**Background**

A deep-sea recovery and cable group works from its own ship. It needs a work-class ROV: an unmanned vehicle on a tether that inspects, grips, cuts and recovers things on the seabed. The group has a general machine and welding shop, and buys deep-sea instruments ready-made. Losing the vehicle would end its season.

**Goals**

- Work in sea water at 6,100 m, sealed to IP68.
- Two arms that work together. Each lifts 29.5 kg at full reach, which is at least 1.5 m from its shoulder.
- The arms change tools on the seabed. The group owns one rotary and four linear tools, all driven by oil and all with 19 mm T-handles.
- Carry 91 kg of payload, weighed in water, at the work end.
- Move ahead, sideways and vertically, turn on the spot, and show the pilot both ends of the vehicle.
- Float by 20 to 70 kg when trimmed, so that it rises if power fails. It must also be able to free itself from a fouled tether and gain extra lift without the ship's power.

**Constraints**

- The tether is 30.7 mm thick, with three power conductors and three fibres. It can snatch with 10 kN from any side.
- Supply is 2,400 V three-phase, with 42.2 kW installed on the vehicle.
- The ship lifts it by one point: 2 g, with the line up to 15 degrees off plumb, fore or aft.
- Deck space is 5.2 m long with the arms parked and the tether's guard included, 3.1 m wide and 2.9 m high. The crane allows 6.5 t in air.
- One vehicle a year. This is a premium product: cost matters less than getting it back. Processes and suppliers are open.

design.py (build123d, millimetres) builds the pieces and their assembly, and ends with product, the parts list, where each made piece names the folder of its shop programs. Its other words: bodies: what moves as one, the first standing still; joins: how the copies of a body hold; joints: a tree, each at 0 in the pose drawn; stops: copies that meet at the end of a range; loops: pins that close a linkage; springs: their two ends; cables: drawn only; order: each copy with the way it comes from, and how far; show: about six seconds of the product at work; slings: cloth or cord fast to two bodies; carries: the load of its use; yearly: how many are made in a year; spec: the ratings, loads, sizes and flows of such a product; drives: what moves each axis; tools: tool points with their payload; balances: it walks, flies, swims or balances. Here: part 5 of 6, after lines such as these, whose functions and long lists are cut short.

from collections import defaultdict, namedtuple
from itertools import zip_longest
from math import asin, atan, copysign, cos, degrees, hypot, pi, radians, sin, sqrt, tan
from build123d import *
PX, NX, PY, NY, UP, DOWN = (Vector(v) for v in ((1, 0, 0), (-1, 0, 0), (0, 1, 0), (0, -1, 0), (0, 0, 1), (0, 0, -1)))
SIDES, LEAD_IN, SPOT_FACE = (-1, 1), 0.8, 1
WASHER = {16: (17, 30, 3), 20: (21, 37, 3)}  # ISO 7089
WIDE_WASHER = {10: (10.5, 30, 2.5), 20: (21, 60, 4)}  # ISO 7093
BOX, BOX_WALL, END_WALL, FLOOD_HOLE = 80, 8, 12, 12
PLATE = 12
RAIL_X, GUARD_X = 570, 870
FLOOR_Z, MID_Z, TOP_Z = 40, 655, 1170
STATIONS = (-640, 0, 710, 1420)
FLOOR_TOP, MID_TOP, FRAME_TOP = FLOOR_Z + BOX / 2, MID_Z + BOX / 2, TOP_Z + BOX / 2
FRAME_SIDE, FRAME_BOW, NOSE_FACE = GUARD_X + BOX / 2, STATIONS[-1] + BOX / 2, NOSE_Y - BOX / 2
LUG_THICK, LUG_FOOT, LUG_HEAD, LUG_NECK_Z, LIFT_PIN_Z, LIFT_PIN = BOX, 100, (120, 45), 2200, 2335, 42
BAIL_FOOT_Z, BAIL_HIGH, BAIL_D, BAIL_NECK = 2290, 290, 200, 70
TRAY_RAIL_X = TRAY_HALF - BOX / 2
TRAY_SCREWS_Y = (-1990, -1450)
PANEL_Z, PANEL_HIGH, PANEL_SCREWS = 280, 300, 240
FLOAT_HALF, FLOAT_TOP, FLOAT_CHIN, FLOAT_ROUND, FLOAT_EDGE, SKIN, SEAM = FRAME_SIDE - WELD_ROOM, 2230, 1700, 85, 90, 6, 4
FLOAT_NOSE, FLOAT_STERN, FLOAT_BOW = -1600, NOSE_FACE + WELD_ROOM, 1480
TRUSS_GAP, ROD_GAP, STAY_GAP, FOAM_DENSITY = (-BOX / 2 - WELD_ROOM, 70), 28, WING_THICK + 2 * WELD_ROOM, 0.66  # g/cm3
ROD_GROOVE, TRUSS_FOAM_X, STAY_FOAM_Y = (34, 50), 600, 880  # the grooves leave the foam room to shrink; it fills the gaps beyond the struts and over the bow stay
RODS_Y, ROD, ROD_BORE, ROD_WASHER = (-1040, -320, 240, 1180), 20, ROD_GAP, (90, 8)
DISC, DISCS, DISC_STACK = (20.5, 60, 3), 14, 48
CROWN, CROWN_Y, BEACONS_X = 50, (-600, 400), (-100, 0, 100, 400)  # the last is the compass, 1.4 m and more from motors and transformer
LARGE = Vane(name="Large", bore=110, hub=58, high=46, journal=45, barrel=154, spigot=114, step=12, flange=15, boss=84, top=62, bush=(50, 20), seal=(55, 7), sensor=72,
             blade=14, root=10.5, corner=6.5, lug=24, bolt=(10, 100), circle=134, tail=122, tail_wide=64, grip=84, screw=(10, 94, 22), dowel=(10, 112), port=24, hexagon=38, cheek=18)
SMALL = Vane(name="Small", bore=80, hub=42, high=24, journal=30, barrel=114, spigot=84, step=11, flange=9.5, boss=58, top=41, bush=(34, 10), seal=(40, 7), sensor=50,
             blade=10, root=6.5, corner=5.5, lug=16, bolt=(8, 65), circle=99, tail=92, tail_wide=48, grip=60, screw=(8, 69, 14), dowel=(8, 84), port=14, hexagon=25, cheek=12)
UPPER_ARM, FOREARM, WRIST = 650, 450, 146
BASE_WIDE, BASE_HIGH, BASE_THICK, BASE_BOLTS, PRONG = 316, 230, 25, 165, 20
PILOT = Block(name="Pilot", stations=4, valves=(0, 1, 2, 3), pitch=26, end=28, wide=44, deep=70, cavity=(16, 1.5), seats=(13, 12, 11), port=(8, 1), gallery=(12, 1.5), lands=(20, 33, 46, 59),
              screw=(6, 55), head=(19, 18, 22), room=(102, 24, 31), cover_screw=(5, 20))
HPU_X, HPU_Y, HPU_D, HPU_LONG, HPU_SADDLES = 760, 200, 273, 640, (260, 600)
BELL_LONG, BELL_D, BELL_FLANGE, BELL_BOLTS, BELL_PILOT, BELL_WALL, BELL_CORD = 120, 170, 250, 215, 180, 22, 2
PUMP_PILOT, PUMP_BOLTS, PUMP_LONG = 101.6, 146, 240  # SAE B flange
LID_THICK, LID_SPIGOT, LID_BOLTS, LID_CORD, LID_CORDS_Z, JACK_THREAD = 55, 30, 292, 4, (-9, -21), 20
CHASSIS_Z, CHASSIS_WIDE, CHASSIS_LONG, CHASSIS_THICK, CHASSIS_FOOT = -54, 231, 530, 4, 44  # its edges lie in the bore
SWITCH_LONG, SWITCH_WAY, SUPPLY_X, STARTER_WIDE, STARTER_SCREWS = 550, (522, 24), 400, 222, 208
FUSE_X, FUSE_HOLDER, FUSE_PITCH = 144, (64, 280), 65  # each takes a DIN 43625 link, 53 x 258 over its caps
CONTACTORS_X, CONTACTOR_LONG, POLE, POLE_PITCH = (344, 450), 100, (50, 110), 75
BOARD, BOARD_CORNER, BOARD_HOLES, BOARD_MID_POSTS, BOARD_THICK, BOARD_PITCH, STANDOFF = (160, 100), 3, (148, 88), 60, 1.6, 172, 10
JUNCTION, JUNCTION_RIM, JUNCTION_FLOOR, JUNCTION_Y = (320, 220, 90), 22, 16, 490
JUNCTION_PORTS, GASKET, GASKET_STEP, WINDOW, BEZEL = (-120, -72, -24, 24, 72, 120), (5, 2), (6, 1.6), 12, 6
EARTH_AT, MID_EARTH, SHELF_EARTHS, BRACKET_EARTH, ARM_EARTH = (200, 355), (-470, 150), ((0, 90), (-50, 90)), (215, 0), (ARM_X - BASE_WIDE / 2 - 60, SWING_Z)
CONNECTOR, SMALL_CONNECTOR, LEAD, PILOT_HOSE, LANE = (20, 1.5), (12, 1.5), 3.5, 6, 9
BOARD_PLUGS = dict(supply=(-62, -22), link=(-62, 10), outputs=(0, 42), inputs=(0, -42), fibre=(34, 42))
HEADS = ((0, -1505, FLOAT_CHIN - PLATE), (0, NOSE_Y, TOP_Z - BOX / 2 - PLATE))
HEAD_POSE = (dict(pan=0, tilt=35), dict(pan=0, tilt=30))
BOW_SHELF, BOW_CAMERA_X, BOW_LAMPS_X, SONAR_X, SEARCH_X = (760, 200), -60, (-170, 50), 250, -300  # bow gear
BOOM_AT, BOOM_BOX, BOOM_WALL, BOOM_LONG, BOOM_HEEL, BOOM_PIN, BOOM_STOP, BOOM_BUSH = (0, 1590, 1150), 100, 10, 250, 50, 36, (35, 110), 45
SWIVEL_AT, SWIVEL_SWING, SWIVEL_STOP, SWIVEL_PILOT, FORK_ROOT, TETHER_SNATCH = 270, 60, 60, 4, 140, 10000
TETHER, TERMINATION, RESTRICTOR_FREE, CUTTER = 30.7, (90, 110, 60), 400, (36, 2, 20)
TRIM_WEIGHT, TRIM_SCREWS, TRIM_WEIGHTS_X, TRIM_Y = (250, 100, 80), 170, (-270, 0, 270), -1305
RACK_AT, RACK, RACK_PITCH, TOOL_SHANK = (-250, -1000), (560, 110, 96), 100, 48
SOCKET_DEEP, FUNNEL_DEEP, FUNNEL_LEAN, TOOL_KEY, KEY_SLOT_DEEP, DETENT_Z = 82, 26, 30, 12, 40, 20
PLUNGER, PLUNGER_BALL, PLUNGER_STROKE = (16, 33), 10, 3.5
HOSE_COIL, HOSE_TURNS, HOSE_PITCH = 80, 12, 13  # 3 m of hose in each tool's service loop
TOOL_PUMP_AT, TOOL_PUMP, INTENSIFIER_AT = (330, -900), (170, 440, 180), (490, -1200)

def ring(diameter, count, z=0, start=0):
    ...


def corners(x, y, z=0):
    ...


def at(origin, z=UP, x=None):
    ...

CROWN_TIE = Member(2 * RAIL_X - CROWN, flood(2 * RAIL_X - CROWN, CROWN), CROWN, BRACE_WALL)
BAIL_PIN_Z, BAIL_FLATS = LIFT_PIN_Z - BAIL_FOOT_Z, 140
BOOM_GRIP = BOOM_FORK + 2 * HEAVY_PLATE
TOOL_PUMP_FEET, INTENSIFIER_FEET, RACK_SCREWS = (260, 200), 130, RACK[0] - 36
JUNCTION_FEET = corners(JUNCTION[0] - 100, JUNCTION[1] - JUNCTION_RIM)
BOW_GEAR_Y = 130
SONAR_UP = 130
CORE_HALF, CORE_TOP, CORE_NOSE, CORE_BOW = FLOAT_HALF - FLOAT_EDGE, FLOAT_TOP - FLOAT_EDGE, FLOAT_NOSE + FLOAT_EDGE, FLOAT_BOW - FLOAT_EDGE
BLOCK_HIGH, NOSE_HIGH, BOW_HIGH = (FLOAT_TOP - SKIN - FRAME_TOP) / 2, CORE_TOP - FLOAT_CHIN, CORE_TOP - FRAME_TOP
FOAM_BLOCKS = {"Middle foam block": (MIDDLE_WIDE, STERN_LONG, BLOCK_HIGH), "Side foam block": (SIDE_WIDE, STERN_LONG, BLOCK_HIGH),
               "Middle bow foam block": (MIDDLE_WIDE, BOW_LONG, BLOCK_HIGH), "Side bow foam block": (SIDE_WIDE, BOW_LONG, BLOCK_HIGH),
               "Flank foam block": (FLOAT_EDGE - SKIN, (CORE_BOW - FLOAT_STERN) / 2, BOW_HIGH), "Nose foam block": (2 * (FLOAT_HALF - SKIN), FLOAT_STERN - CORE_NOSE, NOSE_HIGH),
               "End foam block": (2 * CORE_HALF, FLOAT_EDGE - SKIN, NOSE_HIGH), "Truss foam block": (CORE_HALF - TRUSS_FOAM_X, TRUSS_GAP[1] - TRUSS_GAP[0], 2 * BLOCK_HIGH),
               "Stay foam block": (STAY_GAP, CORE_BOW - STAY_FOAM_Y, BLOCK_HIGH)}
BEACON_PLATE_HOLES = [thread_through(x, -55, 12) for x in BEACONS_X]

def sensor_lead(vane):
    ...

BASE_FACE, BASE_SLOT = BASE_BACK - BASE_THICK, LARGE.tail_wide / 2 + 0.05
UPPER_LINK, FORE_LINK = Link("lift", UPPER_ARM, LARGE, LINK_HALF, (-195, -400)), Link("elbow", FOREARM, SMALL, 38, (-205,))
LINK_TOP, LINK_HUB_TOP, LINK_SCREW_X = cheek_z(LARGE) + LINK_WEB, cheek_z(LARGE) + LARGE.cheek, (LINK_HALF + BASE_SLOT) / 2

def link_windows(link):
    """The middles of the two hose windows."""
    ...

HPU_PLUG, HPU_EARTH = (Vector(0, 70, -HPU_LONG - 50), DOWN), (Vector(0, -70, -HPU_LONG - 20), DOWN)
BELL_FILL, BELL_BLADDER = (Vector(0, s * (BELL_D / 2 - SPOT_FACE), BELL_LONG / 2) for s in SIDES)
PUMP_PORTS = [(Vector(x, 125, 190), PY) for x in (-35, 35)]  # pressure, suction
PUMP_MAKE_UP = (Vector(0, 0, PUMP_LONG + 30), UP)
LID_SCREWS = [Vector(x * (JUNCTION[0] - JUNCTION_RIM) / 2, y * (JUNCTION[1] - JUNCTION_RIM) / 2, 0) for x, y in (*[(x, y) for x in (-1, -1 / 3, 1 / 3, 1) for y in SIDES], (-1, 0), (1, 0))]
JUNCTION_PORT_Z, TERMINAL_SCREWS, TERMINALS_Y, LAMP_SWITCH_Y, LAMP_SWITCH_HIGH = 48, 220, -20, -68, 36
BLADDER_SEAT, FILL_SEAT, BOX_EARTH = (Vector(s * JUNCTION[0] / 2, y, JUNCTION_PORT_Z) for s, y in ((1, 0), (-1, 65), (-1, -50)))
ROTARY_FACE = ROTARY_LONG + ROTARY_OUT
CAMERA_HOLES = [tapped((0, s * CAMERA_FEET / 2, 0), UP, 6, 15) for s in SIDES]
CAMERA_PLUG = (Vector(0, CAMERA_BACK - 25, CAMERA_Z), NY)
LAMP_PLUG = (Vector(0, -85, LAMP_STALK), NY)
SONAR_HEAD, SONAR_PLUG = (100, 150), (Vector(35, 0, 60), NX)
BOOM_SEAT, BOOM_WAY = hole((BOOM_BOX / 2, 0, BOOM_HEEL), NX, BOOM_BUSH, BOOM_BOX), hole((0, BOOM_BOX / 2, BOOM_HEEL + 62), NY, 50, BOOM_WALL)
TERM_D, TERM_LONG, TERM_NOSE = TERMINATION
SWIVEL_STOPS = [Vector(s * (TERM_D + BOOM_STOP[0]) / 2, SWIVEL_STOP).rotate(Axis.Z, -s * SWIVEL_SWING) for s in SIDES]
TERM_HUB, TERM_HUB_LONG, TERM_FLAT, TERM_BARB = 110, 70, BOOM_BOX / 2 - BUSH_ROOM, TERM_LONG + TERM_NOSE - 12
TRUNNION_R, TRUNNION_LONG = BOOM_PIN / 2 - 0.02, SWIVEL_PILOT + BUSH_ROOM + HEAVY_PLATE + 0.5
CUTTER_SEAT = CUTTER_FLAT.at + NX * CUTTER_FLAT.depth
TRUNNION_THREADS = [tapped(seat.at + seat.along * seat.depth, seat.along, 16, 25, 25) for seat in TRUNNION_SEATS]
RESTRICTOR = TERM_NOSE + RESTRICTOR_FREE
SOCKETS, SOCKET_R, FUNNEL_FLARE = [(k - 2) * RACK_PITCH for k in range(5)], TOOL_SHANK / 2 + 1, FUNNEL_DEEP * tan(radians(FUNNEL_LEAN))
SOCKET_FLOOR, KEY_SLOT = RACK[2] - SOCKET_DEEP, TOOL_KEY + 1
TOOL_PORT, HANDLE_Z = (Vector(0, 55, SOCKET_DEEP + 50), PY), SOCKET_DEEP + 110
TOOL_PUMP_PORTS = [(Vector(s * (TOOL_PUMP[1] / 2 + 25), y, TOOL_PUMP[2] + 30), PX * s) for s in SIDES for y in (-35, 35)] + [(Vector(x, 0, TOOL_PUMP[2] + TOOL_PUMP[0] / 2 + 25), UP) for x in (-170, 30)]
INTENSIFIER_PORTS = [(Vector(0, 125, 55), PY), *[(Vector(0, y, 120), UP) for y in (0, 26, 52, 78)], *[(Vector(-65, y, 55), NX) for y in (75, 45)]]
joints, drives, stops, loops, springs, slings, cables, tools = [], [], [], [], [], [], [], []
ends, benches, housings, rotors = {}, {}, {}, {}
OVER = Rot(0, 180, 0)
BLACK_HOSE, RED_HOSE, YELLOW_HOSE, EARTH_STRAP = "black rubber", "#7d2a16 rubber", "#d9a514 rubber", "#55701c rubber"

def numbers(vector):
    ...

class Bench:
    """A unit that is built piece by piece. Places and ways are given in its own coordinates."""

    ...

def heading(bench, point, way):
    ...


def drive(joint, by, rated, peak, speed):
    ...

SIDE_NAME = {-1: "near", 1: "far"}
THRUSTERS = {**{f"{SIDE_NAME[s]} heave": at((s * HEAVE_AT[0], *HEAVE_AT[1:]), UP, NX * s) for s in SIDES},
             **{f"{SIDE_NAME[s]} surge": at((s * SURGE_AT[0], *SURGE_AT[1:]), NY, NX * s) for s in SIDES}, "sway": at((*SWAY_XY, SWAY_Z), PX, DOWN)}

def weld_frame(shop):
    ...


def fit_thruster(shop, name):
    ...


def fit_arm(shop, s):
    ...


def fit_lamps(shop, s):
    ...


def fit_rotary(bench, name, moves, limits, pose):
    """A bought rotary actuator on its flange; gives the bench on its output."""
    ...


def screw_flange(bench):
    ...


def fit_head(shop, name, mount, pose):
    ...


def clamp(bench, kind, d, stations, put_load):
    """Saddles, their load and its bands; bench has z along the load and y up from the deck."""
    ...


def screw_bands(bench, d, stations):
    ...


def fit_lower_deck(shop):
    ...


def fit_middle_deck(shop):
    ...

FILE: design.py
def fit_power_unit(shop, s):
    name, place = SIDE_NAME[s], at((s * HPU_X, 0, MID_TOP + PLATE), PY, NX)

    def put_motor(bench):
        face, rotor = bench.on(Pos(0, 0, HPU_Y + HPU_LONG)), f"{name} pump rotor"
        motor = [face.copy("Pump motor"), face.copy("Pump motor shaft", body=rotor)]
        face.step(motor, PY)
        face.put("Coupling", Pos(0, 0, 8), body=rotor)
        face.put("Bell ring", Pos(0, 0, BELL_CORD / 2))
        face.put("Bell housing")
        face.screws(12, 35, ring(BELL_BOLTS, 4, 16, 45))
        pump = face.on(Pos(0, 0, BELL_LONG))
        pump.put("Pump ring", Pos(0, 0, -BELL_CORD / 2))
        pump.step([pump.copy("Pump"), pump.copy("Pump shaft", body=rotor)])
        pump.screws(12, 35, ring(PUMP_BOLTS, 2, 16))
        face.each("Port plug", [BELL_FILL], NY, 40)
        face.each("Bladder", [BELL_BLADDER], PY, 40)
        face.hinge(f"{name} pump", rotor)
        drive(f"{name} pump", motor, 101, 220, 10500)  # 18.6 kW at 1,750 rpm
        face.end(f"{name} motor", *HPU_PLUG)
        face.end(f"{name} motor earth", *HPU_EARTH)
        for line, port in zip(("pressure", "suction", "make-up"), (*PUMP_PORTS, PUMP_MAKE_UP)):
            pump.end(f"{name} pump {line}", *port)

    for strap, (x, y) in zip(("motor shelf", "shelf"), SHELF_EARTHS):
        shop.earth(f"{name} {strap}", (s * HPU_X + x, y, MID_TOP + PLATE), UP)
    unit = shop.aside(place)
    clamp(unit, "Motor", HPU_D, HPU_SADDLES, put_motor)
    shop.take(unit, f"{name} power unit", PX * s, 800)
    screw_bands(shop.on(place), HPU_D, HPU_SADDLES)


# Each box's connectors in their row, and the feed that each one's cores are joined to; the lamps' cores go to their switch.
JUNCTIONS = {-1: ("signal", dict(upper="video", video="video", lower="video", near=None, mains="mains", far=None)),
             1: ("power", dict(line="tether", primary="tether", tether="tether", fibres="tether"))}


def fit_junction(shop, s):
    (name, leads), x = JUNCTIONS[s], s * (RAIL_X + BOX / 2)
    unit = shop.aside(at((x + s * PLATE, JUNCTION_Y, PANEL_Z), PX * s, PY * s))
    panel = Bench(at((x, 0, PANEL_Z), PX * s, PY), steps=unit.steps)
    panel.put("Side panel")
    unit.put("Junction box")
    unit.screws(8, 25, [p + DOWN * PLATE for p in JUNCTION_FEET], DOWN)
    for piece, y in (("Terminal rail", TERMINALS_Y), ("Lamp switch", LAMP_SWITCH_Y))[:2 if name == "signal" else 1]:
        unit.put(piece, Pos(0, y, JUNCTION_FLOOR))
        unit.screws(5, 12, [(k * TERMINAL_SCREWS / 2, y, JUNCTION_FLOOR + 4) for k in SIDES])
    seats = [(s * u, JUNCTION[1] / 2, JUNCTION_PORT_Z) for u in JUNCTION_PORTS]
    unit.connectors({f"{name} box {lead}": seat for lead, seat in zip(leads, seats[-len(leads):])}, PY)
    for seat in seats[:-len(leads)]:
        unit.each("Blanking plug", [seat], PY, 40)
    benches[f"{name} box"] = unit
    unit.each("Bladder", [BLADDER_SEAT], PX, 40)
    unit.each("Port plug", [FILL_SEAT], NX, 40)
    unit.earth(f"{name} box", BOX_EARTH, NX)
    for piece, z in (("Junction gasket", -GASKET[1]), ("Junction window", 0), ("Junction bezel", WINDOW)):
        unit.put(piece, Pos(0, 0, JUNCTION[2] + z))
    unit.screws(6, 35, [p + UP * (JUNCTION[2] + WINDOW + BEZEL) for p in LID_SCREWS])
    shop.take(unit, f"{name} junction box", PX * s, 800)
    shop.screws(8, 20, [(x + s * PLATE, y, PANEL_Z + k * PANEL_SCREWS / 2) for y in STATIONS[1:3] for k in SIDES], PX * s)


TOOL_NAMES = ("Rotary tool", "Cable cutter", "Spreader", "Jack", "Grabber")


def fit_tools(shop):
    shop.put("Tool tray", Pos(0, 0, FLOOR_TOP), NY, 800)
    deck = shop.on(Pos(0, 0, FLOOR_TOP + PLATE))
    deck.screws(8, 20, [(s * TRAY_RAIL_X, y, 0) for s in SIDES for y in TRAY_SCREWS_Y])
    pump = deck.on(Pos(*TOOL_PUMP_AT, 0))
    pump.put("Tool pump", way=NY, travel=1500)
    pump.screws(10, 25, corners(*TOOL_PUMP_FEET, 14))
    for line, port in zip(("motor P", "motor T", "pump rotary", "pump T", "pump valve", "pump P"), TOOL_PUMP_PORTS):
        pump.end(f"tool {line}", *port)
    booster = deck.on(Pos(*INTENSIFIER_AT, 0))
    booster.put("Intensifier", way=NY, travel=1200)
    booster.screws(10, 25, [(s * INTENSIFIER_FEET / 2, 0, 14) for s in SIDES])
    for line, port in zip(("in", 1, 2, 3, 4, "return", "valves"), INTENSIFIER_PORTS):
        booster.end(f"intensifier {line}", *port)
    deck.each("Trim weight", [(x, TRIM_Y, 0) for x in TRIM_WEIGHTS_X], x=PX)
    deck.screws(10, 90, [(x + s * TRIM_SCREWS / 2, TRIM_Y, TRIM_WEIGHT[2]) for x in TRIM_WEIGHTS_X for s in SIDES])
    stand = deck.on(Pos(*RACK_AT, 0))
    rack = stand.put("Tool rack", travel=100)
    stand.each("Wide washer M10", ring(RACK_SCREWS, 2, RACK[2]), UP, 20)
    stand.screws(10, 110, ring(RACK_SCREWS, 2, RACK[2] + WIDE_WASHER[10][2]))
    for piece, x in zip(TOOL_NAMES, SOCKETS):
        socket = benches[piece] = stand.on(Pos(x, 0, SOCKET_FLOOR))
        socket.put(piece, travel=100, rests=[rack])
        socket.end(piece.lower(), *TOOL_PORT)
        for k, way in enumerate((NY, PY), 1):
            seat, ball = socket.on(at(way * SOCKET_R + UP * DETENT_Z, -way)), f"{piece.lower()} detent {k}"
            seat.step([seat.copy("Plunger"), seat.copy("Plunger ball", body=ball)], DOWN, 40)
            joints.append({"name": ball, "type": "slide", "on": "frame", "moves": ball, "at": seat.point(), "axis": seat.way(DOWN), "range": [0, PLUNGER_STROKE]})


def fit_pin(bench, piece, grip, washer, thick):
    bench.put(piece, way=DOWN, travel=grip + 60)
    bench.put(washer, Pos(0, 0, grip), UP, 60)
    bench.put("Nut M20", Pos(0, 0, grip + thick), UP, 60)


def fit_bow(shop):
    shelf = shop.on(Pos(0, FRAME_BOW + BOW_GEAR_Y, MID_TOP))
    head = fit_rotary(shelf.on(at((SONAR_X - ROTARY_FACE, -15, SONAR_UP), PX, PY)), "sonar tilt", "sonar", (0, 90), 0)
    head.put("Avoidance sonar", travel=200)
    screw_flange(head)
    head.end("avoidance sonar", SONAR_PLUG[0] + UP * 30, NX)
    shelf.put("Camera", Pos(BOW_CAMERA_X, 0, 0), PY)
    shelf.screws(6, 25, [h.at + Vector(BOW_CAMERA_X, 0, -PLATE) for h in CAMERA_HOLES], DOWN)
    shelf.on(Pos(BOW_CAMERA_X, 0, 0)).end("transit camera", *CAMERA_PLUG)
    for k, x in enumerate(BOW_LAMPS_X, 1):
        shelf.on(Pos(x, 0, 0)).stud_mount("Flood lamp")
        shelf.on(Pos(x, 0, 0)).end(f"bow lamp {k}", *LAMP_PLUG)
    shelf.on(Pos(SEARCH_X, 0, 0)).stud_mount("Search sonar")
    shelf.end("search sonar", (SEARCH_X, -55, 60), NY)


def fit_boom(shop):
    fork = shop.on(at(BOOM_AT, PX, PY))
    unit = benches["boom"] = shop.aside(at(BOOM_AT, PY, PX), "boom")
    boom = unit.put("Boom", Pos(0, 0, -BOOM_HEEL))
    swivel = unit.on(at((0, 0, SWIVEL_AT), NY, PX))
    plates = [swivel.on(flip).put("Boom fork", Pos(0, 0, BOOM_BOX / 2), UP, 100, weld=[boom]) for flip in (Location(), OVER)]
    posts = [swivel.put("Swivel stop", Pos(p + DOWN * BOOM_BOX / 2), PY, 200, weld=plates) for p in SWIVEL_STOPS]
    for s, flip, plate in zip(SIDES, (Location(), OVER), plates):
        unit.put("Boom bush", at((s * BOOM_BOX / 2, 0, 0), PX * s), PX * s, 60, press=[boom])
        swivel.on(flip).put("Boom bush", at((0, 0, BOOM_BOX / 2), DOWN), DOWN, 40, press=[plate])
    nose = benches["termination"] = unit.on(Pos(0, 0, SWIVEL_AT + TERM_HUB_LONG / 2), "termination")
    socket = nose.put("Termination")
    for seat in TRUNNION_THREADS:
        nose.each("Trunnion", [seat.at], -seat.along, 40)
        nose.screws(16, 45, [seat.at - seat.along * TRUNNION_LONG], -seat.along)
    nose.put("Tether cutter", at(CUTTER_SEAT, PX), PX, 60)
    nose.put("Bend restrictor", Pos(0, 0, TERM_LONG), press=[socket])
    nose.end("tether core", (0, 0, 50), DOWN)
    nose.end("cutter", CUTTER_SEAT + PX * 70, PX)
    swivel.hinge("swivel", nose.body, (-SWIVEL_SWING, SWIVEL_SWING), holds_by="load")
    stops.extend({"joint": "swivel", "at": -s * SWIVEL_SWING, "between": [socket, post]} for s, post in zip(SIDES, posts))
    shop.take(unit, "boom", PY)
    fit_pin(fork.on(Pos(0, 0, -BOOM_GRIP / 2)), "Boom pin", BOOM_GRIP, "Washer M20", WASHER[20][2])
    fork.hinge("boom", "boom", (0, 90), holds_by="load")
    stops.extend({"joint": "boom", "at": angle, "between": [boom, f"Boom stop-{k}"]} for k, angle in ((1, 0), (2, 90)))


def fit_float(shop):
    unit = shop.aside()

    def mould(piece, origin, out, up, seats=()):
        return unit.put(piece, at(origin, out, up.cross(out)), out, glue=seats)

    def block(piece, x, y, z, seats, way=DOWN):
        """x: the face toward the middle; 0 for a block that lies across it. Those at -x are turned over."""
        wide, _, high = FOAM_BLOCKS[piece]
        return unit.put(piece, Pos(x and x + copysign(wide / 2, x), y, z + high / 2) * Rot(0, 180 * (x < 0), 0), way, glue=seats)

    edges = {-1: mould("Float edge", (-CORE_HALF, (CORE_NOSE + CORE_BOW) / 2, CORE_TOP), NX, UP)}
    tops = [unit.put(piece, Pos(0, 0, FLOAT_TOP - SKIN), glue=[edges[-1]]) for piece in ("Float stern top", "Float bow top")]
    edges[1] = mould("Float edge", (CORE_HALF, (CORE_NOSE + CORE_BOW) / 2, CORE_TOP), PX, UP, tops)
    nose = block("Nose foam block", 0, CORE_NOSE, FLOAT_CHIN, edges.values())
    flanks, courses = {}, {}
    for s in SIDES:
        for k, (y, kind) in enumerate(((FLOAT_STERN, "foam block"), (TRUSS_GAP[1], "bow foam block"))):
            courses[s, k] = []
            for piece, x in ((f"Middle {kind}", STAY_GAP / 2), (f"Side {kind}", RAIL_X - ROD_GAP / 2)):
                upper = block(piece, s * x, y, FRAME_TOP + BLOCK_HIGH, [tops[k], *courses[s, k][1:]])
                courses[s, k] = [block(piece, s * x, y, FRAME_TOP, [upper, *courses[s, k][:1]]), upper]
            flanks[s, k] = block("Flank foam block", s * CORE_HALF, FLOAT_STERN + k * FOAM_BLOCKS["Flank foam block"][1], FRAME_TOP, [edges[s], *courses[s, k]])
        block("Truss foam block", s * TRUSS_FOAM_X, TRUSS_GAP[0], FRAME_TOP, [*courses[s, 0], *courses[s, 1]])
    block("Stay foam block", 0, STAY_FOAM_Y, FRAME_TOP + BLOCK_HIGH, tops[1:])
    backing = ([block("End foam block", 0, FLOAT_NOSE + SKIN, FLOAT_CHIN, [nose], NY)], [block("End foam block", 0, CORE_BOW, FRAME_TOP + k * NOSE_HIGH, [courses[s, 1][k] for s in SIDES], PY) for k in (0, 1)])
    for k, (end, y, out, high) in enumerate((("Nose", CORE_NOSE, NY, NOSE_HIGH), ("Bow", CORE_BOW, PY, BOW_HIGH))):
        brow = mould("Float brow", (0, y, CORE_TOP), out, UP, [tops[k], *edges.values()])
        unit.put(f"Float {end.lower()}", at((0, (FLOAT_NOSE + SKIN, FLOAT_BOW)[k], 0), NY, PX), out, glue=backing[k])
        for s in SIDES:
            mould(f"{end} corner", (s * CORE_HALF, y, CORE_TOP - high / 2), out, PX * s, [brow, flanks[s, 1] if k else nose])
            unit.put(f"Float {('stern', 'bow')[k]} side", at((s * FLOAT_HALF - SKIN * (s > 0), 0, 0), PX, PY), PX * s, glue=[flanks[s, k]])
    shop.take(unit, "float", UP, 1400)
    crown = shop.aside(Pos(0, 0, FLOAT_TOP + CROWN / 2))
    rails = [crown.put("Crown rail", at((-RAIL_X, CROWN_Y[0], 0), PY, UP))]
    members = [crown.put("Crown tie", at((-CROWN_TIE.long / 2, y, 0), PX, UP), weld=rails) for y in (CROWN_Y[0] + CROWN / 2, CROWN_Y[1] - CROWN / 2)]
    crown.put("Crown rail", at((RAIL_X, CROWN_Y[0], 0), PY, UP), weld=members)
    ledge = crown.on(Pos(0, CROWN_Y[1] - CROWN, 2 - CROWN / 2))
    ledge.put("Beacon plate", weld=members[1:])
    shop.take(crown, "crown")
    for piece, bore in zip(("Transponder", "Strobe", "Radio beacon", "Compass"), BEACON_PLATE_HOLES):
        shop.put(piece, ledge.place * Pos(bore.at))
    for name, k in (("transponder", 0), ("compass", -1)):
        ledge.end(name, BEACON_PLATE_HOLES[k].at + Vector(0, -45, 18), NY)
    for y in RODS_Y:
        top, seat, washer = FLOAT_TOP + CROWN, TOP_Z - BOX / 2, WIDE_WASHER[ROD][2]
        foot = seat - DISC_STACK - 2 * washer
        if not CROWN_Y[0] < y < CROWN_Y[1]:
            shop.each("Rod washer", [(s * RAIL_X, y, FLOAT_TOP) for s in SIDES])
            top = FLOAT_TOP + ROD_WASHER[1]
        long = 10 * round((top - foot + 60) / 10)
        shop.each(f"Rod M20x{long}", [(s * RAIL_X, y, (top + foot + long) / 2) for s in SIDES], UP, 1400)
        for s in SIDES:
            for piece, z in (("Wide washer M20", seat), ("Disc spring stack", seat - washer), ("Wide washer M20", foot + washer), ("Nut M20", foot)):  # handed in from the side, over the power units
                shop.step([shop.copy(piece, at((s * RAIL_X, y, z), DOWN))], DOWN, z - foot + 40, PY * 70, UP * 80, PX * s * 1000)
            shop.each("Nut M20", [(s * RAIL_X, y, top)], UP, 40)
    shop.put("Lift bail", at((0, 0, BAIL_FOOT_Z), UP, PY))
    fit_pin(shop.on(at((0, -BAIL_FLATS / 2, LIFT_PIN_Z), PY)), "Lift pin", BAIL_FLATS, "Wide washer M20", WIDE_WASHER[20][2])


vehicle = Bench()
weld_frame(vehicle)
fit_lower_deck(vehicle)
fit_middle_deck(vehicle)
for side in SIDES:
    fit_power_unit(vehicle, side)
    fit_junction(vehicle, side)
for thruster in reversed(THRUSTERS):
    fit_thruster(vehicle, thruster)
fit_tools(vehicle)
for side in SIDES:
    fit_arm(vehicle, side)
    fit_lamps(vehicle, side)
for head in zip(("upper", "lower"), HEADS, HEAD_POSE):
    fit_head(vehicle, *head)
fit_bow(vehicle)
fit_boom(vehicle)
fit_float(vehicle)


# ==== Hoses and cables

# Supply rails
#   2400 V three-phase, 13 A: the ship's transformer, by the tether to the power box, and from there to the switch housing and the transformer.
#   Earth: the steel armour of the tether's three fibres is the return to the ship's ground-fault trip, and ends on the power box. Straps join the switch housing,
#     the transformer, both boxes and the frame on the earth bar, and both pump motors and the middle deck to the frame; on deck the ship's earth lead is clipped to it before power goes on.
#     Straps also bond the thrusters and the arms' bases to the frame, and so to the anodes.
#   120 V, 42 A: the 5 kW transformer, fused, to the power supply and to the lamp switch in the signal box.
#   24 V, 12 A: the power supply, to the valve boards, the telemetry boards, the contactors' coils, the lamp switch, cameras, sonars and instruments.
#   207 bar, 98 L/min: two pumps, each through its filter and check valve, to the main block; its taps feed both arms, the tool motor and the two pilot blocks on deck.
#     Each arm's tap has a shut-off valve and a check valve, so that a leaking arm can be cut off; the coil takes the spare valve's channel, by "control near" or "control far".
#   0.3 to 0.6 bar over the sea: the main compensator, to both pumps' inlets and to the five thruster motors' cases and bearing pods. Each compensator has a fill coupling and a relief valve.
#   Tool oil, 20 L/min: the tool pump, to the rotary tool and through the intensifier to the four linear tools; a tool's twin hose is one line
# Drivers and inputs
#   Pump motors, 6 A each: three fuses and a vacuum contactor each, by "switch near" and "switch far"; the coils hang on the contactor outputs of valve boards 1 and 2,
#     whose cores share the cable "switch control" with the 24 V
#   Each of "control near", "far", "thrusters" and "heads" splits inside the housing: coils to its board's output header, sensors to the input header.
#   Thruster motors: a main valve each, two hoses and a drain; coils, tachometers and both oil levels on valve board 3, by "control thrusters".
#   Arm joints and jaws: a pilot valve each, whose lock is the joint's brake and gives way at 230 bar, and two hoses; the jaw's oil crosses the roll joint in the motor's rotary union.
#     Coils and the six angle sensors of an arm meet in its pod, and reach valve board 1 or 2 by "control near" and "control far".
#   Pan, tilt and sonar tilt: a pilot valve each and two hoses; coils, angle sensors and the tool units' valves on valve board 3, by "control heads".
#   Lamps: a fused channel of the lamp switch each, off until it is told otherwise by the telemetry boards' second serial line in "telemetry video".
#   Work cameras: signal box, "telemetry video". Transit camera and sonars: "telemetry bow". Compass, depth gauge and altimeter: "telemetry navigation".
#   Release bolt and tether cutter: a channel of the firing unit each, on leads of their own, shunted until its arming plug is in and it is 30 m deep. It has its own
#     battery, and takes an arm code and a fire code from "telemetry navigation" or from the transponder. The beacons have their own cells.
# Stop: the console's button, and its overcurrent and ground-fault trips, cut the 2400 V on the ship. On board the contactors drop when the link fails
#   or the main compensator's sensor reads under 25%; without oil pressure every lock valve shuts.
# Leads that leave one connector are the legs of a moulded breakout, and the ties that hold the runs to the frame are left out


def lay(d, start, via, end, finish=BLACK_HOSE):
    """From one noted end to another, by points that each lie on a body."""
    body, point, way = ends[end]
    cables.append({"d": d, "finish": finish, "through": [list(p) for p in (ends[start], *via, (body, point, numbers(-Vector(way))))]})


def by(bench, *points):
    return [(bench.body, bench.point(p)) for p in points]


def arm_trunk(links, row, across, to):
    """The way from the shoulder's loop to a joint, in and out of the links' windows. row and across pick a lane in the bundle."""
    upper, fore, wrist, knuckle = (links[name] for name in ("upper", "fore", "wrist", "knuckle"))
    r, z, wall = row * LANE / 2, across * LANE, -LINK_SCREW_X
    (high, low), (fore_high, fore_low) = link_windows(UPPER_LINK), link_windows(FORE_LINK)
    stages = dict(
        elbow=[*by(links["base"], (z, 135 + r, -290)), *by(upper, (-116 - r, high + 42 - r, z), (wall, high - r, z), (-r, high - 85, z), (-r, low + 85, z))],
        pitch=[*by(upper, (wall, low + r, z), (-92 - r, low - 75, z)), heading(upper, (-104 - r, -UPPER_ARM, z), NY), heading(fore, (-104 - r, -25, z), NY), *by(fore, (wall, fore_high - r, z))],
        yaw=[*by(fore, (-r, (fore_high + fore_low) / 2, z), (-wall, fore_low - r, z), (84 - r, fore_low - 85, z)), *by(wrist, (88 - r, -55, z))],
        roll=by(knuckle, (z, 90, 92 - r)))
    way = []
    for joint, points in stages.items():
        way += points
        if joint == to:
            return way


def lay_arm(arm):
    """Each hose is cut to the longest way that its joints give; the slack that is left in other poses isn't drawn"""
    links = benches[arm]
    base, shoulder, elbow, pitch, knuckle, roll = (links[name] for name in ("base", "shoulder", "elbow", "pitch", "knuckle", "roll"))
    for s, line in zip(SIDES, "AB"):
        x, gap = PILOT.deep + BASE_SLOT + PRONG + 1 - PILOT.lands[1 if s < 0 else 3], s * LANE / 2

        def drop(side, station):
            """Out of a valve's fitting, and down out of the hood."""
            z = (station - 1.5) * PILOT.pitch * -side
            return by(base, (side * (x + 5), 72 - z / 2, z - 38), (side * (x + 8), 70 - z / 2, -135))

        ways = dict(
            swing=by(base, (-x - 20, 85, -20), (-x - 15, 80, 40), (-45, 105 + gap, 72), (s * LARGE.port, 150, 50), (s * LARGE.port, 162, 18)),
            lift=[*drop(-1, 1), heading(shoulder, (s * LARGE.port, 135, 165), NY), heading(shoulder, (s * LARGE.port, 130, 70), PY), heading(shoulder, (s * LARGE.port, 180, 40), DOWN)],
            elbow=[*drop(-1, 2), *arm_trunk(links, s, -3, "elbow")],
            pitch=[*drop(-1, 3), *arm_trunk(links, s, -2, "pitch"), *by(pitch, (s * LANE / 2 - 10, 260, -12), (s * SMALL.port, SMALL.tail + 62, 0))],
            yaw=[*drop(1, 0), *arm_trunk(links, s, 2, "yaw"), *by(knuckle, (s * SMALL.port, 100, 62), (s * SMALL.port, 129, 22))],
            roll=[*drop(1, 1), *arm_trunk(links, s, 1, "roll"), *by(roll, (s * 13, -88, -8))],
            jaw=[*drop(1, 2), *arm_trunk(links, s, 3, "roll"), *by(roll, (24 + gap, -100 + gap, 22))])
        for axis, via in ways.items():
            lay(PILOT_HOSE, f"{arm} {axis} valve {line}", via, f"{arm} {axis} {line}")
        line = "PT"[s > 0]
        lay(PILOT_HOSE, f"{arm} bridge in {line}", [heading(base, (k * (59 - 2 * gap), 155, 107 - gap), PX) for k in SIDES], f"{arm} bridge out {line}")
    rise = by(base, (18, 18, 74), (70, 0, 72), (104, 0, 10), (100, 30, -135))
    lift, wall = sensor_lead(LARGE), LINK_SCREW_X
    leads = dict(
        swing=[heading(base, (0, 45, 80), PY), heading(base, (0, 57, 69), DOWN)],
        lift=[*rise, *by(shoulder, (-85, 130, 20), (-45, 110, 66), (-6, 72, 60))],
        elbow=[*rise, *arm_trunk(links, -1, 0, "elbow"), *by(elbow, (-wall, 192, 0), (-72, 140, 25), (-45, 92, 62), (-8, 72, lift.Z + 2))],
        pitch=[*rise, *arm_trunk(links, 1, 0, "yaw")[:-2], *by(pitch, (66, 112, 20), (36, 66, 48), (6, 52, 41))],
        yaw=[*rise, *arm_trunk(links, -1, -1, "yaw"), *by(knuckle, (0, 30, 85), (0, 58, 56))],
        roll=[*rise, *arm_trunk(links, 1, -1, "roll"), *by(roll, (0, -82, -4))])
    for axis, via in leads.items():
        lay(LEAD, f"{arm} pod inside", via, f"{arm} {axis} sensor")
    for s, block in zip(SIDES, ("swing", "yaw")):
        lay(LEAD, f"{arm} pod inside", by(base, (s * 22, 24, 76), (s * 110, 40, 50)), f"{arm} {block} coils")


def lid_mouth(name, lead):
    """Where a connector's wires leave its bore in the lid."""
    body, point, way = ends[f"{name} {lead} inside"]
    return body, numbers(Vector(point) + Vector(way) * (LID_THICK + LID_SPIGOT - 14)), way


def lay_housing(name, wires):
    """wires: the connector, the slot on the chassis, and the place on its board. Each harness is one line, and the plugs on the boards are left out"""
    for lead, slot, (x, y, z) in wires:
        seat = benches[f"{name} {slot}"]
        seat.end(f"{name} {lead} {slot}", (x, y, z), UP)
        lay(5, f"{name} {lead} inside", [lid_mouth(name, lead), *(by(seat, (x + 110, y, 128)) if slot < 3 else [])], f"{name} {lead} {slot}")

def lay_switch_housing():
    """The line goes to the fuses, from there to each contactor, and on to its motor; the power supply's leads go down through the chassis. Three cores are one line"""
    tray, fuses, supply = (benches[f"switch {part}"] for part in ("chassis", 1, 4))
    end, upper = FUSE_HOLDER[1] / 2, 7 + FUSE_HOLDER[0] / 2 + FUSE_PITCH

    def from_lid(lead, via, to):
        lay(5, f"switch {lead} inside", [lid_mouth("switch", lead), *via], to, RED_HOSE)

    fuses.end("fuse line", (end, -FUSE_PITCH, upper + 15), PX)
    from_lid("line", by(tray, (500, -72, 118), (440, -66, 132), (350, -65, 132)), "fuse line")
    for k, (motor, y) in enumerate((("near", 0), ("far", FUSE_PITCH))):
        contactor, x = benches[f"switch {k + 2}"], CONTACTORS_X[k]
        fuses.end(f"fuse {motor}", (end, y, upper + 15), PX)
        for name, point in (("in", (-12, k * POLE_PITCH, POLE[1])), ("out", (12, 0, POLE[1])), ("coil", (36, POLE_PITCH / 2, 45))):
            contactor.end(f"{motor} contactor {name}", point, UP)
        lay(5, f"fuse {motor}", by(tray, (x - 34, y, 134)), f"{motor} contactor in", RED_HOSE)
        from_lid(motor, by(tray, (x + 50, 14 * (k - 1), 152 - 8 * k)), f"{motor} contactor out")
        from_lid("control", by(tray, *[(500, 44, 84), (450, POLE_PITCH / 2, 84), (x + 48, POLE_PITCH / 2, 76)][:3 - 2 * k]), f"{motor} contactor coil")
    for lead, k in (("mains", -1), ("control", 1), ("telemetry", 0)):
        supply.end(f"supply {lead}", (64, -20 * k, 16), PX)
        from_lid(lead, [*by(tray, (SWITCH_WAY[0] - 4 + 6 * abs(k), 24 * (k + 1) - 12 * (k > 0), 50)), heading(tray, (SWITCH_WAY[0], 6 * k, CHASSIS_THICK), DOWN)], f"supply {lead}")


def service_loop(name):
    """A tool's hose lies coiled on the deck behind its socket, and draws out to the arms' full reach."""
    if name.capitalize() not in TOOL_NAMES:
        return []
    quarters = range(4 * HOSE_TURNS - 1, -1, -1)
    axis = Vector(0, TOOL_PORT[0].Y + HOSE_COIL * 0.75, HOSE_COIL / 2 + HOSE_PITCH / 2 - SOCKET_FLOOR)
    return [heading(benches[name.capitalize()], axis + PY * HOSE_PITCH * k / 4 + PX.rotate(Axis.Y, 90 * k) * HOSE_COIL / 2, UP.rotate(Axis.Y, 90 * k)) for k in quarters]


def board_plug(name):
    return (*BOARD_PLUGS[name], BOARD_THICK)


for name in SIDE_NAME.values():
    lay_arm(name)
lay_housing("control", [*[(lead, slot, board_plug(lead)) for lead in ("supply", "link") for slot in (1, 2, 3)], *[("supply", slot, board_plug("outputs")) for slot in (1, 2)],
                        *[(lead, slot, board_plug(plug)) for lead, slot in (("near", 1), ("far", 2), ("thrusters", 3), ("heads", 3)) for plug in ("outputs", "inputs")]])
lay_housing("telemetry", [*[(lead, slot, board_plug(plug)) for lead, plug in (("supply", "supply"), ("link", "link"), ("fibres", "fibre"), ("video", "inputs")) for slot in (1, 2, 3)],
                          *[(lead, slot, board_plug("inputs")) for lead, slot in (("bow", 2), ("navigation", 3))]])
lay_switch_housing()
for s, (name, leads) in JUNCTIONS.items():
    box = benches[f"{name} box"]
    ports = dict(zip(leads, JUNCTION_PORTS[-len(leads):]))
    for lead, feed in leads.items():
        x = s * ports[lead]
        box.end(f"{name} {lead} pins", (x, JUNCTION[1] / 2 - 14, JUNCTION_PORT_Z), NY)
        box.end(f"{name} {lead} switch", (x * 2 / 3 + 8, LAMP_SWITCH_Y, JUNCTION_FLOOR + LAMP_SWITCH_HIGH), UP)
        if feed:
            box.end(f"{name} {lead} terminal", (s * ports[feed] * 2 / 3 + 8, TERMINALS_Y + 26, JUNCTION_PORT_Z), PY)
            lay(5, f"{name} {lead} pins", [], f"{name} {lead} terminal", RED_HOSE)
        if name == "signal" and lead not in ("upper", "lower"):
            lay(5, f"{name} {lead} pins", by(box, (x * 0.8, 20, 72), (x * 2 / 3 + 8, TERMINALS_Y - 20, 78)), f"{name} {lead} switch", RED_HOSE)
benches["power box"].end("power box wall", (JUNCTION[0] / 2 - JUNCTION_RIM, 40, JUNCTION_PORT_Z), NX)
lay(5, "power tether pins", [], "power box wall", EARTH_STRAP)
boom, termination = benches["boom"], benches["termination"]
cables.append({"d": TETHER, "finish": "yellow rubber", "through": [list(heading(termination, (0, 0, z), UP)) for z in (50, TERM_LONG + RESTRICTOR + 400)]})
# The tether's core and the cutter's lead cross the swivel at its axis or in a slack loop, and leave the boom underneath.
ON_BOOM = {"tether core": [heading(termination, (0, 0, -TERM_HUB_LONG), DOWN), heading(boom, (0, 0, 150), DOWN), heading(boom, (0, BOOM_BOX / 2 + 10, BOOM_WAY.at.Z - BOOM_HEEL), PY)],
           "cutter": [*by(boom, (135, 90, 60), (170, 60, 250)), *by(termination, (170, 10, 60))]}
# The open runs: start, end, diameter, finish and the points on the frame between them.
RUNS = [
    ("near pump pressure", "near filter in", 18, BLACK_HOSE, [(-685, 1055, 1105), (-615, 910, 975)]),
    ("near filter out", "near main P", 18, BLACK_HOSE, [(-370, 320, 795)]),
    ("near main T", "near pump suction", 18, BLACK_HOSE, [(-425, 425, 770), (-480, 560, 845), (-505, 745, 1010), (-540, 850, 1060), (-640, 1000, 1105), (-735, 1090, 1150), (-785, 1135, 1105)]),
    ("near pump make-up", "main compensator 1", 12, BLACK_HOSE, [(-715, 1280, 885), (-655, 1250, 885), (-480, 1000, 845), (-330, 800, 840)]),
    ("far pump pressure", "far filter in", 18, BLACK_HOSE, [(735, 1030, 1090), (620, 900, 955)]),
    ("far filter out", "far main P", 18, BLACK_HOSE, [(360, 305, 790), (325, 165, 745)]),
    ("far main T", "far pump suction", 18, BLACK_HOSE, [(425, 425, 770), (480, 565, 845), (500, 740, 1005), (515, 810, 1050), (570, 975, 1115)]),
    ("far pump make-up", "main compensator 2", 12, BLACK_HOSE, [(465, 1265, 855), (290, 1270, 825), (-105, 1280, 765), (-225, 1285, 745)]),
    ("near heave valve A", "near heave A", 18, BLACK_HOSE, [(-255, 95, 910), (-420, 95, 815), (-545, 90, 855), (-650, 55, 1000), (-790, -60, 1105), (-925, -130, 1145)]),
    ("near heave valve B", "near heave B", 18, BLACK_HOSE, [(-190, 40, 935), (-290, 60, 950), (-360, 75, 830), (-410, 25, 770), (-470, -25, 795), (-535, -75, 890), (-720, -75, 1050), (-920, -90, 1115)]),
    ("far heave valve A", "far heave A", 18, BLACK_HOSE, [(260, 110, 910), (400, 100, 815), (465, 90, 810), (550, 90, 870), (635, 65, 1000), (755, -10, 1070), (840, -55, 1095), (930, -85, 1115)]),
    ("far heave valve B", "far heave B", 18, BLACK_HOSE, [(260, 55, 905), (370, 60, 815), (410, 25, 765), (455, -25, 765), (515, -70, 830), (580, -85, 925), (745, -90, 1085), (935, -135, 1150), (1005, -140, 1170)]),
    ("near surge valve A", "near surge A", 18, BLACK_HOSE, [(-165, 95, 895), (-230, 60, 905), (-305, 15, 830), (-350, 10, 780), (-395, -20, 755), (-625, -230, 740), (-775, -300, 760)]),
    ("near surge valve B", "near surge B", 18, BLACK_HOSE, [(-280, -30, 895), (-440, -95, 750), (-600, -220, 720), (-770, -275, 750)]),
    ("far surge valve A", "far surge A", 18, BLACK_HOSE, [(230, 80, 915), (365, 40, 790), (495, -145, 730), (630, -255, 725), (780, -315, 760)]),
    ("far surge valve B", "far surge B", 18, BLACK_HOSE, [(270, 50, 925), (370, -40, 755), (485, -80, 720), (665, -230, 735), (780, -285, 760)]),
    ("sway valve A", "sway A", 18, BLACK_HOSE, [(-30, 25, 900), (-85, -95, 840), (-115, -205, 805)]),
    ("sway valve B", "sway B", 18, BLACK_HOSE, [(45, 75, 1010), (120, -80, 990), (-30, -105, 835)]),
    ("tether core", "power box tether", 18, YELLOW_HOSE, [(40, 1600, 1015), (75, 1555, 980), (105, 1520, 960), (200, 1405, 890), (250, 1355, 850), (485, 1095, 750), (610, 940, 710), (655, 755, 590)]),
    ("switch near", "near motor", 16, BLACK_HOSE, [(330, 165, 440), (225, 85, 535), (75, 90, 605), (-145, 280, 685), (-240, 300, 730), (-450, 260, 785), (-590, 100, 825)]),
    ("switch far", "far motor", 16, BLACK_HOSE, [(340, 170, 405), (400, 180, 455), (450, 95, 495), (475, -10, 495), (525, -65, 515), (585, -95, 555), (640, -95, 625), (660, -70, 710), (675, -5, 820)]),
    ("power box line", "switch line", 16, RED_HOSE, [(605, 350, 525), (540, 255, 390)]),
    ("power box primary", "transformer primary", 16, RED_HOSE, [(610, 545, 525), (500, 580, 465), (355, 515, 375)]),
    ("transformer supply", "switch mains", 14, BLACK_HOSE, [(340, 515, 325), (400, 410, 190), (395, 270, 185)]),
    ("transformer lamps", "signal box mains", 14, BLACK_HOSE, [(75, 620, 585), (-175, 655, 570), (-510, 640, 575)]),
    ("near tap P", "near feed P", 12, YELLOW_HOSE, [(-315, -65, 840), (-390, -245, 650), (-455, -355, 625), (-525, -440, 600), (-620, -570, 595), (-685, -695, 610), (-715, -755, 650), (-775, -900, 770), (-795, -1055, 915), (-820, -1285, 1095), (-810, -1340, 1225)]),
    ("near tap T", "near feed T", 12, RED_HOSE, [(-335, -140, 775), (-450, -290, 650), (-525, -405, 590), (-655, -655, 570), (-710, -805, 605), (-805, -865, 745), (-820, -935, 835), (-810, -1040, 905), (-800, -1155, 960), (-805, -1305, 1110), (-795, -1335, 1205)]),
    ("far tap P", "far feed P", 12, YELLOW_HOSE, [(380, -155, 740), (430, -255, 675), (460, -320, 640), (505, -405, 595), (615, -555, 540), (685, -660, 540), (800, -755, 655), (805, -1125, 990), (635, -1315, 1125)]),
    ("far tap T", "far feed T", 12, RED_HOSE, [(215, -40, 860), (430, -230, 650), (515, -390, 590), (645, -590, 560), (695, -675, 580), (805, -815, 745), (805, -935, 825), (805, -1035, 900), (770, -1185, 1050), (665, -1315, 1125), (640, -1340, 1215)]),
    ("control near", "near pod", 16, RED_HOSE, [(-515, 125, 600), (-470, -450, 430), (-690, -560, 445), (-935, -770, 600), (-960, -965, 890), (-965, -1165, 1300), (-955, -1360, 1535)]),
    ("control far", "far pod", 16, RED_HOSE, [(30, 40, 590), (135, -530, 565), (450, -450, 725), (595, -565, 770), (810, -790, 760), (880, -900, 795), (905, -980, 850), (840, -1060, 935), (825, -1110, 1055), (935, -1150, 1230), (960, -1330, 1520)]),
    ("aux tap P", "aux feed P", 12, BLACK_HOSE, [(-30, 165, 880), (-65, 260, 855), (-160, 270, 780), (-210, 380, 745), (-285, 425, 735), (-300, 500, 735)]),
    ("aux bridge in P", "aux bridge out P", 6, BLACK_HOSE, []),
    ("aux tap T", "aux feed T", 12, BLACK_HOSE, [(-90, 165, 880), (-150, 300, 730), (-230, 355, 715), (-320, 395, 720), (-320, 495, 725)]),
    ("aux bridge in T", "aux bridge out T", 6, BLACK_HOSE, []),
    ("tool tap P", "tool motor P", 12, BLACK_HOSE, [(80, 40, 880), (150, -105, 775), (190, -240, 750), (285, -425, 730), (195, -720, 440), (30, -855, 375)]),
    ("tool tap T", "tool motor T", 12, BLACK_HOSE, [(245, -105, 825), (195, -265, 725), (330, -460, 725), (105, -640, 500)]),
    ("tool pump P", "intensifier in", 14, BLACK_HOSE, [(410, -905, 460), (570, -930, 470), (690, -960, 340), (620, -970, 190), (510, -1000, 150)]),
    ("tool pump T", "tool compensator 1", 18, BLACK_HOSE, [(640, -830, 320), (635, -760, 360), (515, -685, 405), (485, -585, 420), (495, -140, 425), (500, -20, 480), (435, 80, 585), (395, 150, 625), (360, 225, 645), (310, 310, 690), (270, 445, 720)]),
    ("tool pump rotary", "rotary tool", 12, BLACK_HOSE, [(635, -985, 360), (545, -1025, 400), (115, -1000, 370), (-5, -875, 330), (-120, -760, 280), (-330, -735, 215)]),
    ("intensifier 1", "cable cutter", 10, BLACK_HOSE, [(455, -1175, 290), (300, -1070, 255), (85, -1010, 245), (50, -870, 250), (-30, -750, 245), (-240, -735, 210)]),
    ("intensifier 2", "spreader", 10, BLACK_HOSE, [(455, -1150, 275), (300, -1050, 235), (90, -1000, 222), (60, -870, 228), (-10, -745, 225), (-150, -732, 205)]),
    ("intensifier 3", "jack", 10, BLACK_HOSE, [(455, -1125, 265), (300, -1035, 215), (100, -995, 198), (70, -870, 205), (20, -745, 205), (-60, -732, 198)]),
    ("intensifier 4", "grabber", 10, BLACK_HOSE, [(480, -1115, 260), (445, -1090, 270), (310, -1020, 195), (110, -990, 170), (85, -870, 170), (55, -755, 180)]),
    ("switch control", "control supply", 10, BLACK_HOSE, [(155, 130, 230), (5, 40, 150), (-150, 125, 225)]),
    ("switch telemetry", "telemetry supply", 10, BLACK_HOSE, [(180, 130, 210), (65, 190, 155), (-170, 430, 165)]),
    ("control link", "telemetry link", 10, BLACK_HOSE, [(-315, 245, 160), (-295, 390, 150)]),
    ("power box fibres", "telemetry fibres", 10, YELLOW_HOSE, [(500, 650, 540), (-115, 650, 555)]),
    ("telemetry video", "signal box video", 12, BLACK_HOSE, [(-585, 495, 505)]),
    ("upper pan valve A", "upper pan A", 6, BLACK_HOSE, [(-275, 375, 770), (-280, 90, 755), (-270, -80, 755), (-140, -230, 800), (-110, -565, 1085), (-110, -685, 1115), (-110, -795, 1140), (-110, -1090, 1140), (-115, -1215, 1085), (-110, -1325, 1155), (-115, -1335, 1575)]),
    ("upper pan valve B", "upper pan B", 6, BLACK_HOSE, [(-180, 340, 770), (-180, 280, 730), (-230, 150, 770), (-230, 55, 795), (-130, -225, 800), (-130, -560, 1080), (-125, -695, 1125), (-120, -1070, 1150), (-125, -1205, 1085), (-135, -1320, 1145), (-135, -1335, 1550)]),
    ("upper tilt valve A", "upper tilt A", 6, BLACK_HOSE, [(-170, 370, 780), (-185, 150, 785), (-205, 40, 795), (-160, -135, 770), (-110, -585, 1080), (-150, -700, 1120), (-145, -1085, 1140), (-135, -1305, 1105), (-105, -1320, 1350), (0, -1325, 1465), (-5, -1415, 1550)]),
    ("upper tilt valve B", "upper tilt B", 6, BLACK_HOSE, [(-160, 355, 780), (-170, 280, 760), (-230, 180, 775), (-237, 90, 776), (-155, -90, 765), (-130, -185, 780), (-5, -730, 975), (40, -980, 1030), (100, -1210, 1110), (115, -1285, 1130), (95, -1380, 1515)]),
    ("signal box upper", "upper camera 1", 8, BLACK_HOSE, [(-655, 50, 490), (-655, -75, 580), (-660, -215, 625), (-645, -335, 710), (-585, -490, 775), (-500, -600, 890), (-500, -820, 1085), (-490, -1125, 1090), (-350, -1300, 1115), (-285, -1330, 1240), (-115, -1330, 1415)]),
    ("signal box upper", "upper camera 2", 8, BLACK_HOSE, [(-655, 125, 530), (-645, -35, 595), (-635, -245, 700), (-620, -665, 930), (-530, -850, 985), (-470, -990, 1040), (-425, -1090, 1070), (-310, -1290, 1130), (-215, -1280, 1275)]),
    ("lower pan valve A", "lower pan A", 6, BLACK_HOSE, [(-115, 480, 820), (-110, 375, 760), (-115, 235, 785), (-110, 115, 860), (-100, -90, 900), (-110, -285, 1055), (-95, -680, 1105), (-95, -795, 1145), (-105, -1130, 1120)]),
    ("lower pan valve B", "lower pan B", 6, BLACK_HOSE, [(-140, 350, 785), (-165, 250, 795), (-185, 170, 805), (-190, 25, 815), (-210, -220, 860), (-205, -345, 870), (-150, -800, 955), (-95, -1145, 1025)]),
    ("lower tilt valve A", "lower tilt A", 6, BLACK_HOSE, [(-91, 449, 809), (-87, 305, 859), (-90, 232, 876), (-65, -22, 933), (-56, -327, 1029), (-51, -515, 1011), (-25, -696, 1001), (-19, -935, 987), (2, -1117, 982), (4, -1173, 974), (11, -1225, 971)]),
    ("lower tilt valve B", "lower tilt B", 6, BLACK_HOSE, [(-65, 330, 795), (-100, 95, 865), (-85, -135, 865), (-80, -200, 875), (-55, -345, 875), (-10, -755, 960), (30, -1010, 995), (45, -1130, 995)]),
    ("signal box lower", "lower camera 1", 8, BLACK_HOSE, [(-620, 280, 495), (-590, 175, 480), (-505, 45, 475), (-405, -220, 490), (-335, -455, 520), (-110, -705, 565), (-65, -900, 580), (-35, -990, 675)]),
    ("signal box lower", "lower camera 2", 8, BLACK_HOSE, [(-635, 295, 485), (-565, 150, 460), (-355, -110, 510), (-305, -455, 505), (-100, -680, 580), (-60, -920, 580)]),
    ("sonar tilt valve A", "sonar tilt A", 6, BLACK_HOSE, [(75, 700, 790), (90, 1035, 825), (135, 1330, 825)]),
    ("sonar tilt valve B", "sonar tilt B", 6, BLACK_HOSE, [(100, 665, 790), (95, 1095, 835)]),
    ("signal box near", "near lamp 1", 10, BLACK_HOSE, [(-640, 270, 465), (-650, 115, 480), (-665, -60, 585), (-665, -285, 680), (-650, -450, 720), (-625, -825, 1065), (-605, -1045, 1080), (-460, -1205, 1080)]),
    ("signal box near", "near lamp 2", 10, BLACK_HOSE, [(-655, 300, 510), (-665, 85, 465), (-680, -80, 580), (-670, -440, 635), (-715, -580, 720), (-800, -785, 785), (-805, -1055, 955)]),
    ("signal box far", "far lamp 1", 10, BLACK_HOSE, [(-630, 490, 565), (-595, 195, 555), (-510, 50, 560), (-430, -75, 590), (-285, -215, 720), (-175, -335, 755), (45, -530, 975), (150, -710, 1120), (215, -1030, 1120), (390, -1220, 1080), (490, -1340, 1090), (505, -1430, 1140), (455, -1475, 1145)]),
    ("signal box far", "far lamp 2", 10, BLACK_HOSE, [(-525, 535, 565), (-420, 410, 640), (-165, 155, 640), (-50, 50, 585), (60, -50, 590), (290, -265, 675), (440, -375, 745), (780, -700, 765), (810, -835, 785), (830, -1155, 960)]),
    ("signal box near", "bow lamp 1", 8, BLACK_HOSE, [(-665, 725, 535), (-640, 970, 700), (-530, 1100, 745), (-260, 1365, 745)]),
    ("signal box far", "bow lamp 2", 8, BLACK_HOSE, [(-515, 665, 530), (-465, 720, 560), (-355, 860, 635), (-80, 1165, 660), (0, 1285, 725), (30, 1390, 760)]),
    ("telemetry bow", "transit camera", 8, BLACK_HOSE, [(-275, 570, 495), (-220, 765, 580), (-170, 860, 635), (-140, 1000, 645), (-75, 1115, 665), (-45, 1280, 755)]),
    ("telemetry bow", "search sonar", 8, BLACK_HOSE, [(-290, 530, 430), (-260, 640, 505), (-155, 845, 625), (-75, 975, 670), (-80, 1085, 730), (-210, 1255, 755), (-260, 1395, 755)]),
    ("telemetry bow", "avoidance sonar", 8, BLACK_HOSE, [(-270, 565, 480), (-95, 770, 585), (-5, 870, 675), (80, 1145, 730), (305, 1395, 750)]),
    ("telemetry navigation", "altimeter", 6, BLACK_HOSE, [(-120, 590, 360), (-105, 780, 365)]),
    ("telemetry navigation", "depth gauge", 6, BLACK_HOSE, [(-105, 620, 335), (-115, 940, 345)]),
    ("telemetry navigation", "compass", 6, BLACK_HOSE, [(-235, 590, 440), (-150, 450, 590), (-20, 350, 700), (200, 300, 850), (350, 170, 1050), (400, 57, 1120), (400, 55, 1230), (400, 55, 1400), (400, 55, 2100), (400, 55, 2200), (400, 70, 2255), (400, 175, 2270)]),
    ("firing release", "release", 6, RED_HOSE, [(15, 1300, 430), (40, 1100, 480), (30, 700, 450), (10, 100, 420), (0, -250, 330)]),
    ("firing cutter", "cutter", 6, RED_HOSE, [(-30, 1290, 500), (-15, 1240, 700), (70, 1330, 950), (110, 1500, 1000)]),
    ("tool compensator 2", "intensifier return", 12, BLACK_HOSE, [(450, 1275, 750), (465, 765, 795), (505, 545, 760), (460, -185, 750), (435, -335, 680), (425, -620, 510), (425, -955, 350), (360, -1045, 235)]),
    ("control thrusters", "near heave tacho", 6, BLACK_HOSE, [(-375, 100, 500), (-370, -80, 590), (-430, -135, 715), (-535, -80, 860), (-740, -65, 1080), (-910, -110, 1105)]),
    ("control thrusters", "far heave tacho", 6, BLACK_HOSE, [(-110, 20, 560), (155, -15, 555), (240, -50, 580), (340, -125, 660), (425, -125, 725), (520, -75, 880), (755, -65, 1085), (920, -105, 1095), (1130, -125, 1060)]),
    ("control thrusters", "near surge tacho", 6, BLACK_HOSE, [(-370, 140, 430), (-430, 50, 470), (-520, -55, 495), (-610, -85, 540), (-725, -85, 640), (-840, -195, 765), (-1015, -200, 915)]),
    ("control thrusters", "far surge tacho", 6, BLACK_HOSE, [(-120, 15, 550), (335, -25, 570), (515, -55, 570), (630, -75, 585), (730, -90, 655), (830, -175, 755)]),
    ("control thrusters", "sway tacho", 6, BLACK_HOSE, [(-255, 125, 435), (-295, -190, 710), (-275, -260, 835)]),
    ("control thrusters", "main compensator level", 6, BLACK_HOSE, [(-310, 245, 545), (-290, 345, 635), (-280, 435, 730), (-295, 575, 820), (-290, 625, 845), (-285, 685, 895), (-260, 895, 1095)]),
    ("control thrusters", "tool compensator level", 6, BLACK_HOSE, [(-285, 160, 445), (-250, 220, 520), (-210, 285, 605), (-85, 490, 760), (-30, 595, 835), (15, 670, 900), (70, 725, 935), (245, 930, 1075)]),
    ("control thrusters", "near heave coils", 3.5, BLACK_HOSE, [(-270, 125, 605), (-220, 290, 670)]),
    ("control near", "near tap coil", 3.5, BLACK_HOSE, [(-380, 150, 420), (-260, 230, 620), (-150, 300, 700), (-100, 260, 840), (-86, 190, 830)]),
    ("control far", "far tap coil", 3.5, BLACK_HOSE, [(-250, 105, 400), (-110, 190, 555), (15, 280, 695), (50, 265, 735), (103, 210, 800)]),
    ("control heads", "upper pan coils", 3.5, BLACK_HOSE, [(-380, 135, 385), (-420, 105, 410), (-340, 90, 585), (-320, 320, 665), (-275, 415, 720), (-265, 545, 770)]),
    ("control heads", "sonar tilt coils", 3.5, BLACK_HOSE, [(-265, 125, 590), (-185, 175, 655), (-90, 290, 690), (-30, 405, 725), (-5, 550, 750)]),
    ("control heads", "upper pan sensor", 5, BLACK_HOSE, [(-445, 130, 420), (-480, -90, 580), (-460, -415, 670), (-495, -675, 1010), (-490, -805, 1100), (-485, -1090, 1105), (-340, -1295, 1110), (-250, -1325, 1280), (-235, -1320, 1490), (-140, -1340, 1630)]),
    ("control heads", "upper tilt sensor", 5, BLACK_HOSE, [(-415, 130, 415), (-405, 40, 495), (-295, -225, 715), (-190, -330, 755), (45, -525, 985), (85, -720, 1125), (115, -1100, 1145), (135, -1305, 1120), (135, -1320, 1375), (5, -1345, 1430), (-25, -1440, 1555)]),
    ("control heads", "lower pan sensor", 5, BLACK_HOSE, [(-380, 130, 390), (-405, 120, 425), (-335, -125, 660), (-280, -180, 720), (-175, -245, 760), (-85, -585, 1075), (-70, -715, 1115), (-80, -1015, 1160), (-120, -1155, 1125)]),
    ("control heads", "lower tilt sensor", 5, BLACK_HOSE, [(-410, 155, 430), (-395, 25, 485), (-340, -295, 505), (-325, -865, 515), (-275, -975, 585), (55, -1120, 945)]),
    ("control heads", "sonar tilt sensor", 5, BLACK_HOSE, [(-270, 125, 595), (-130, 285, 660), (-40, 405, 730), (-10, 480, 740), (10, 765, 740), (45, 895, 745), (65, 1235, 735), (100, 1360, 760)]),
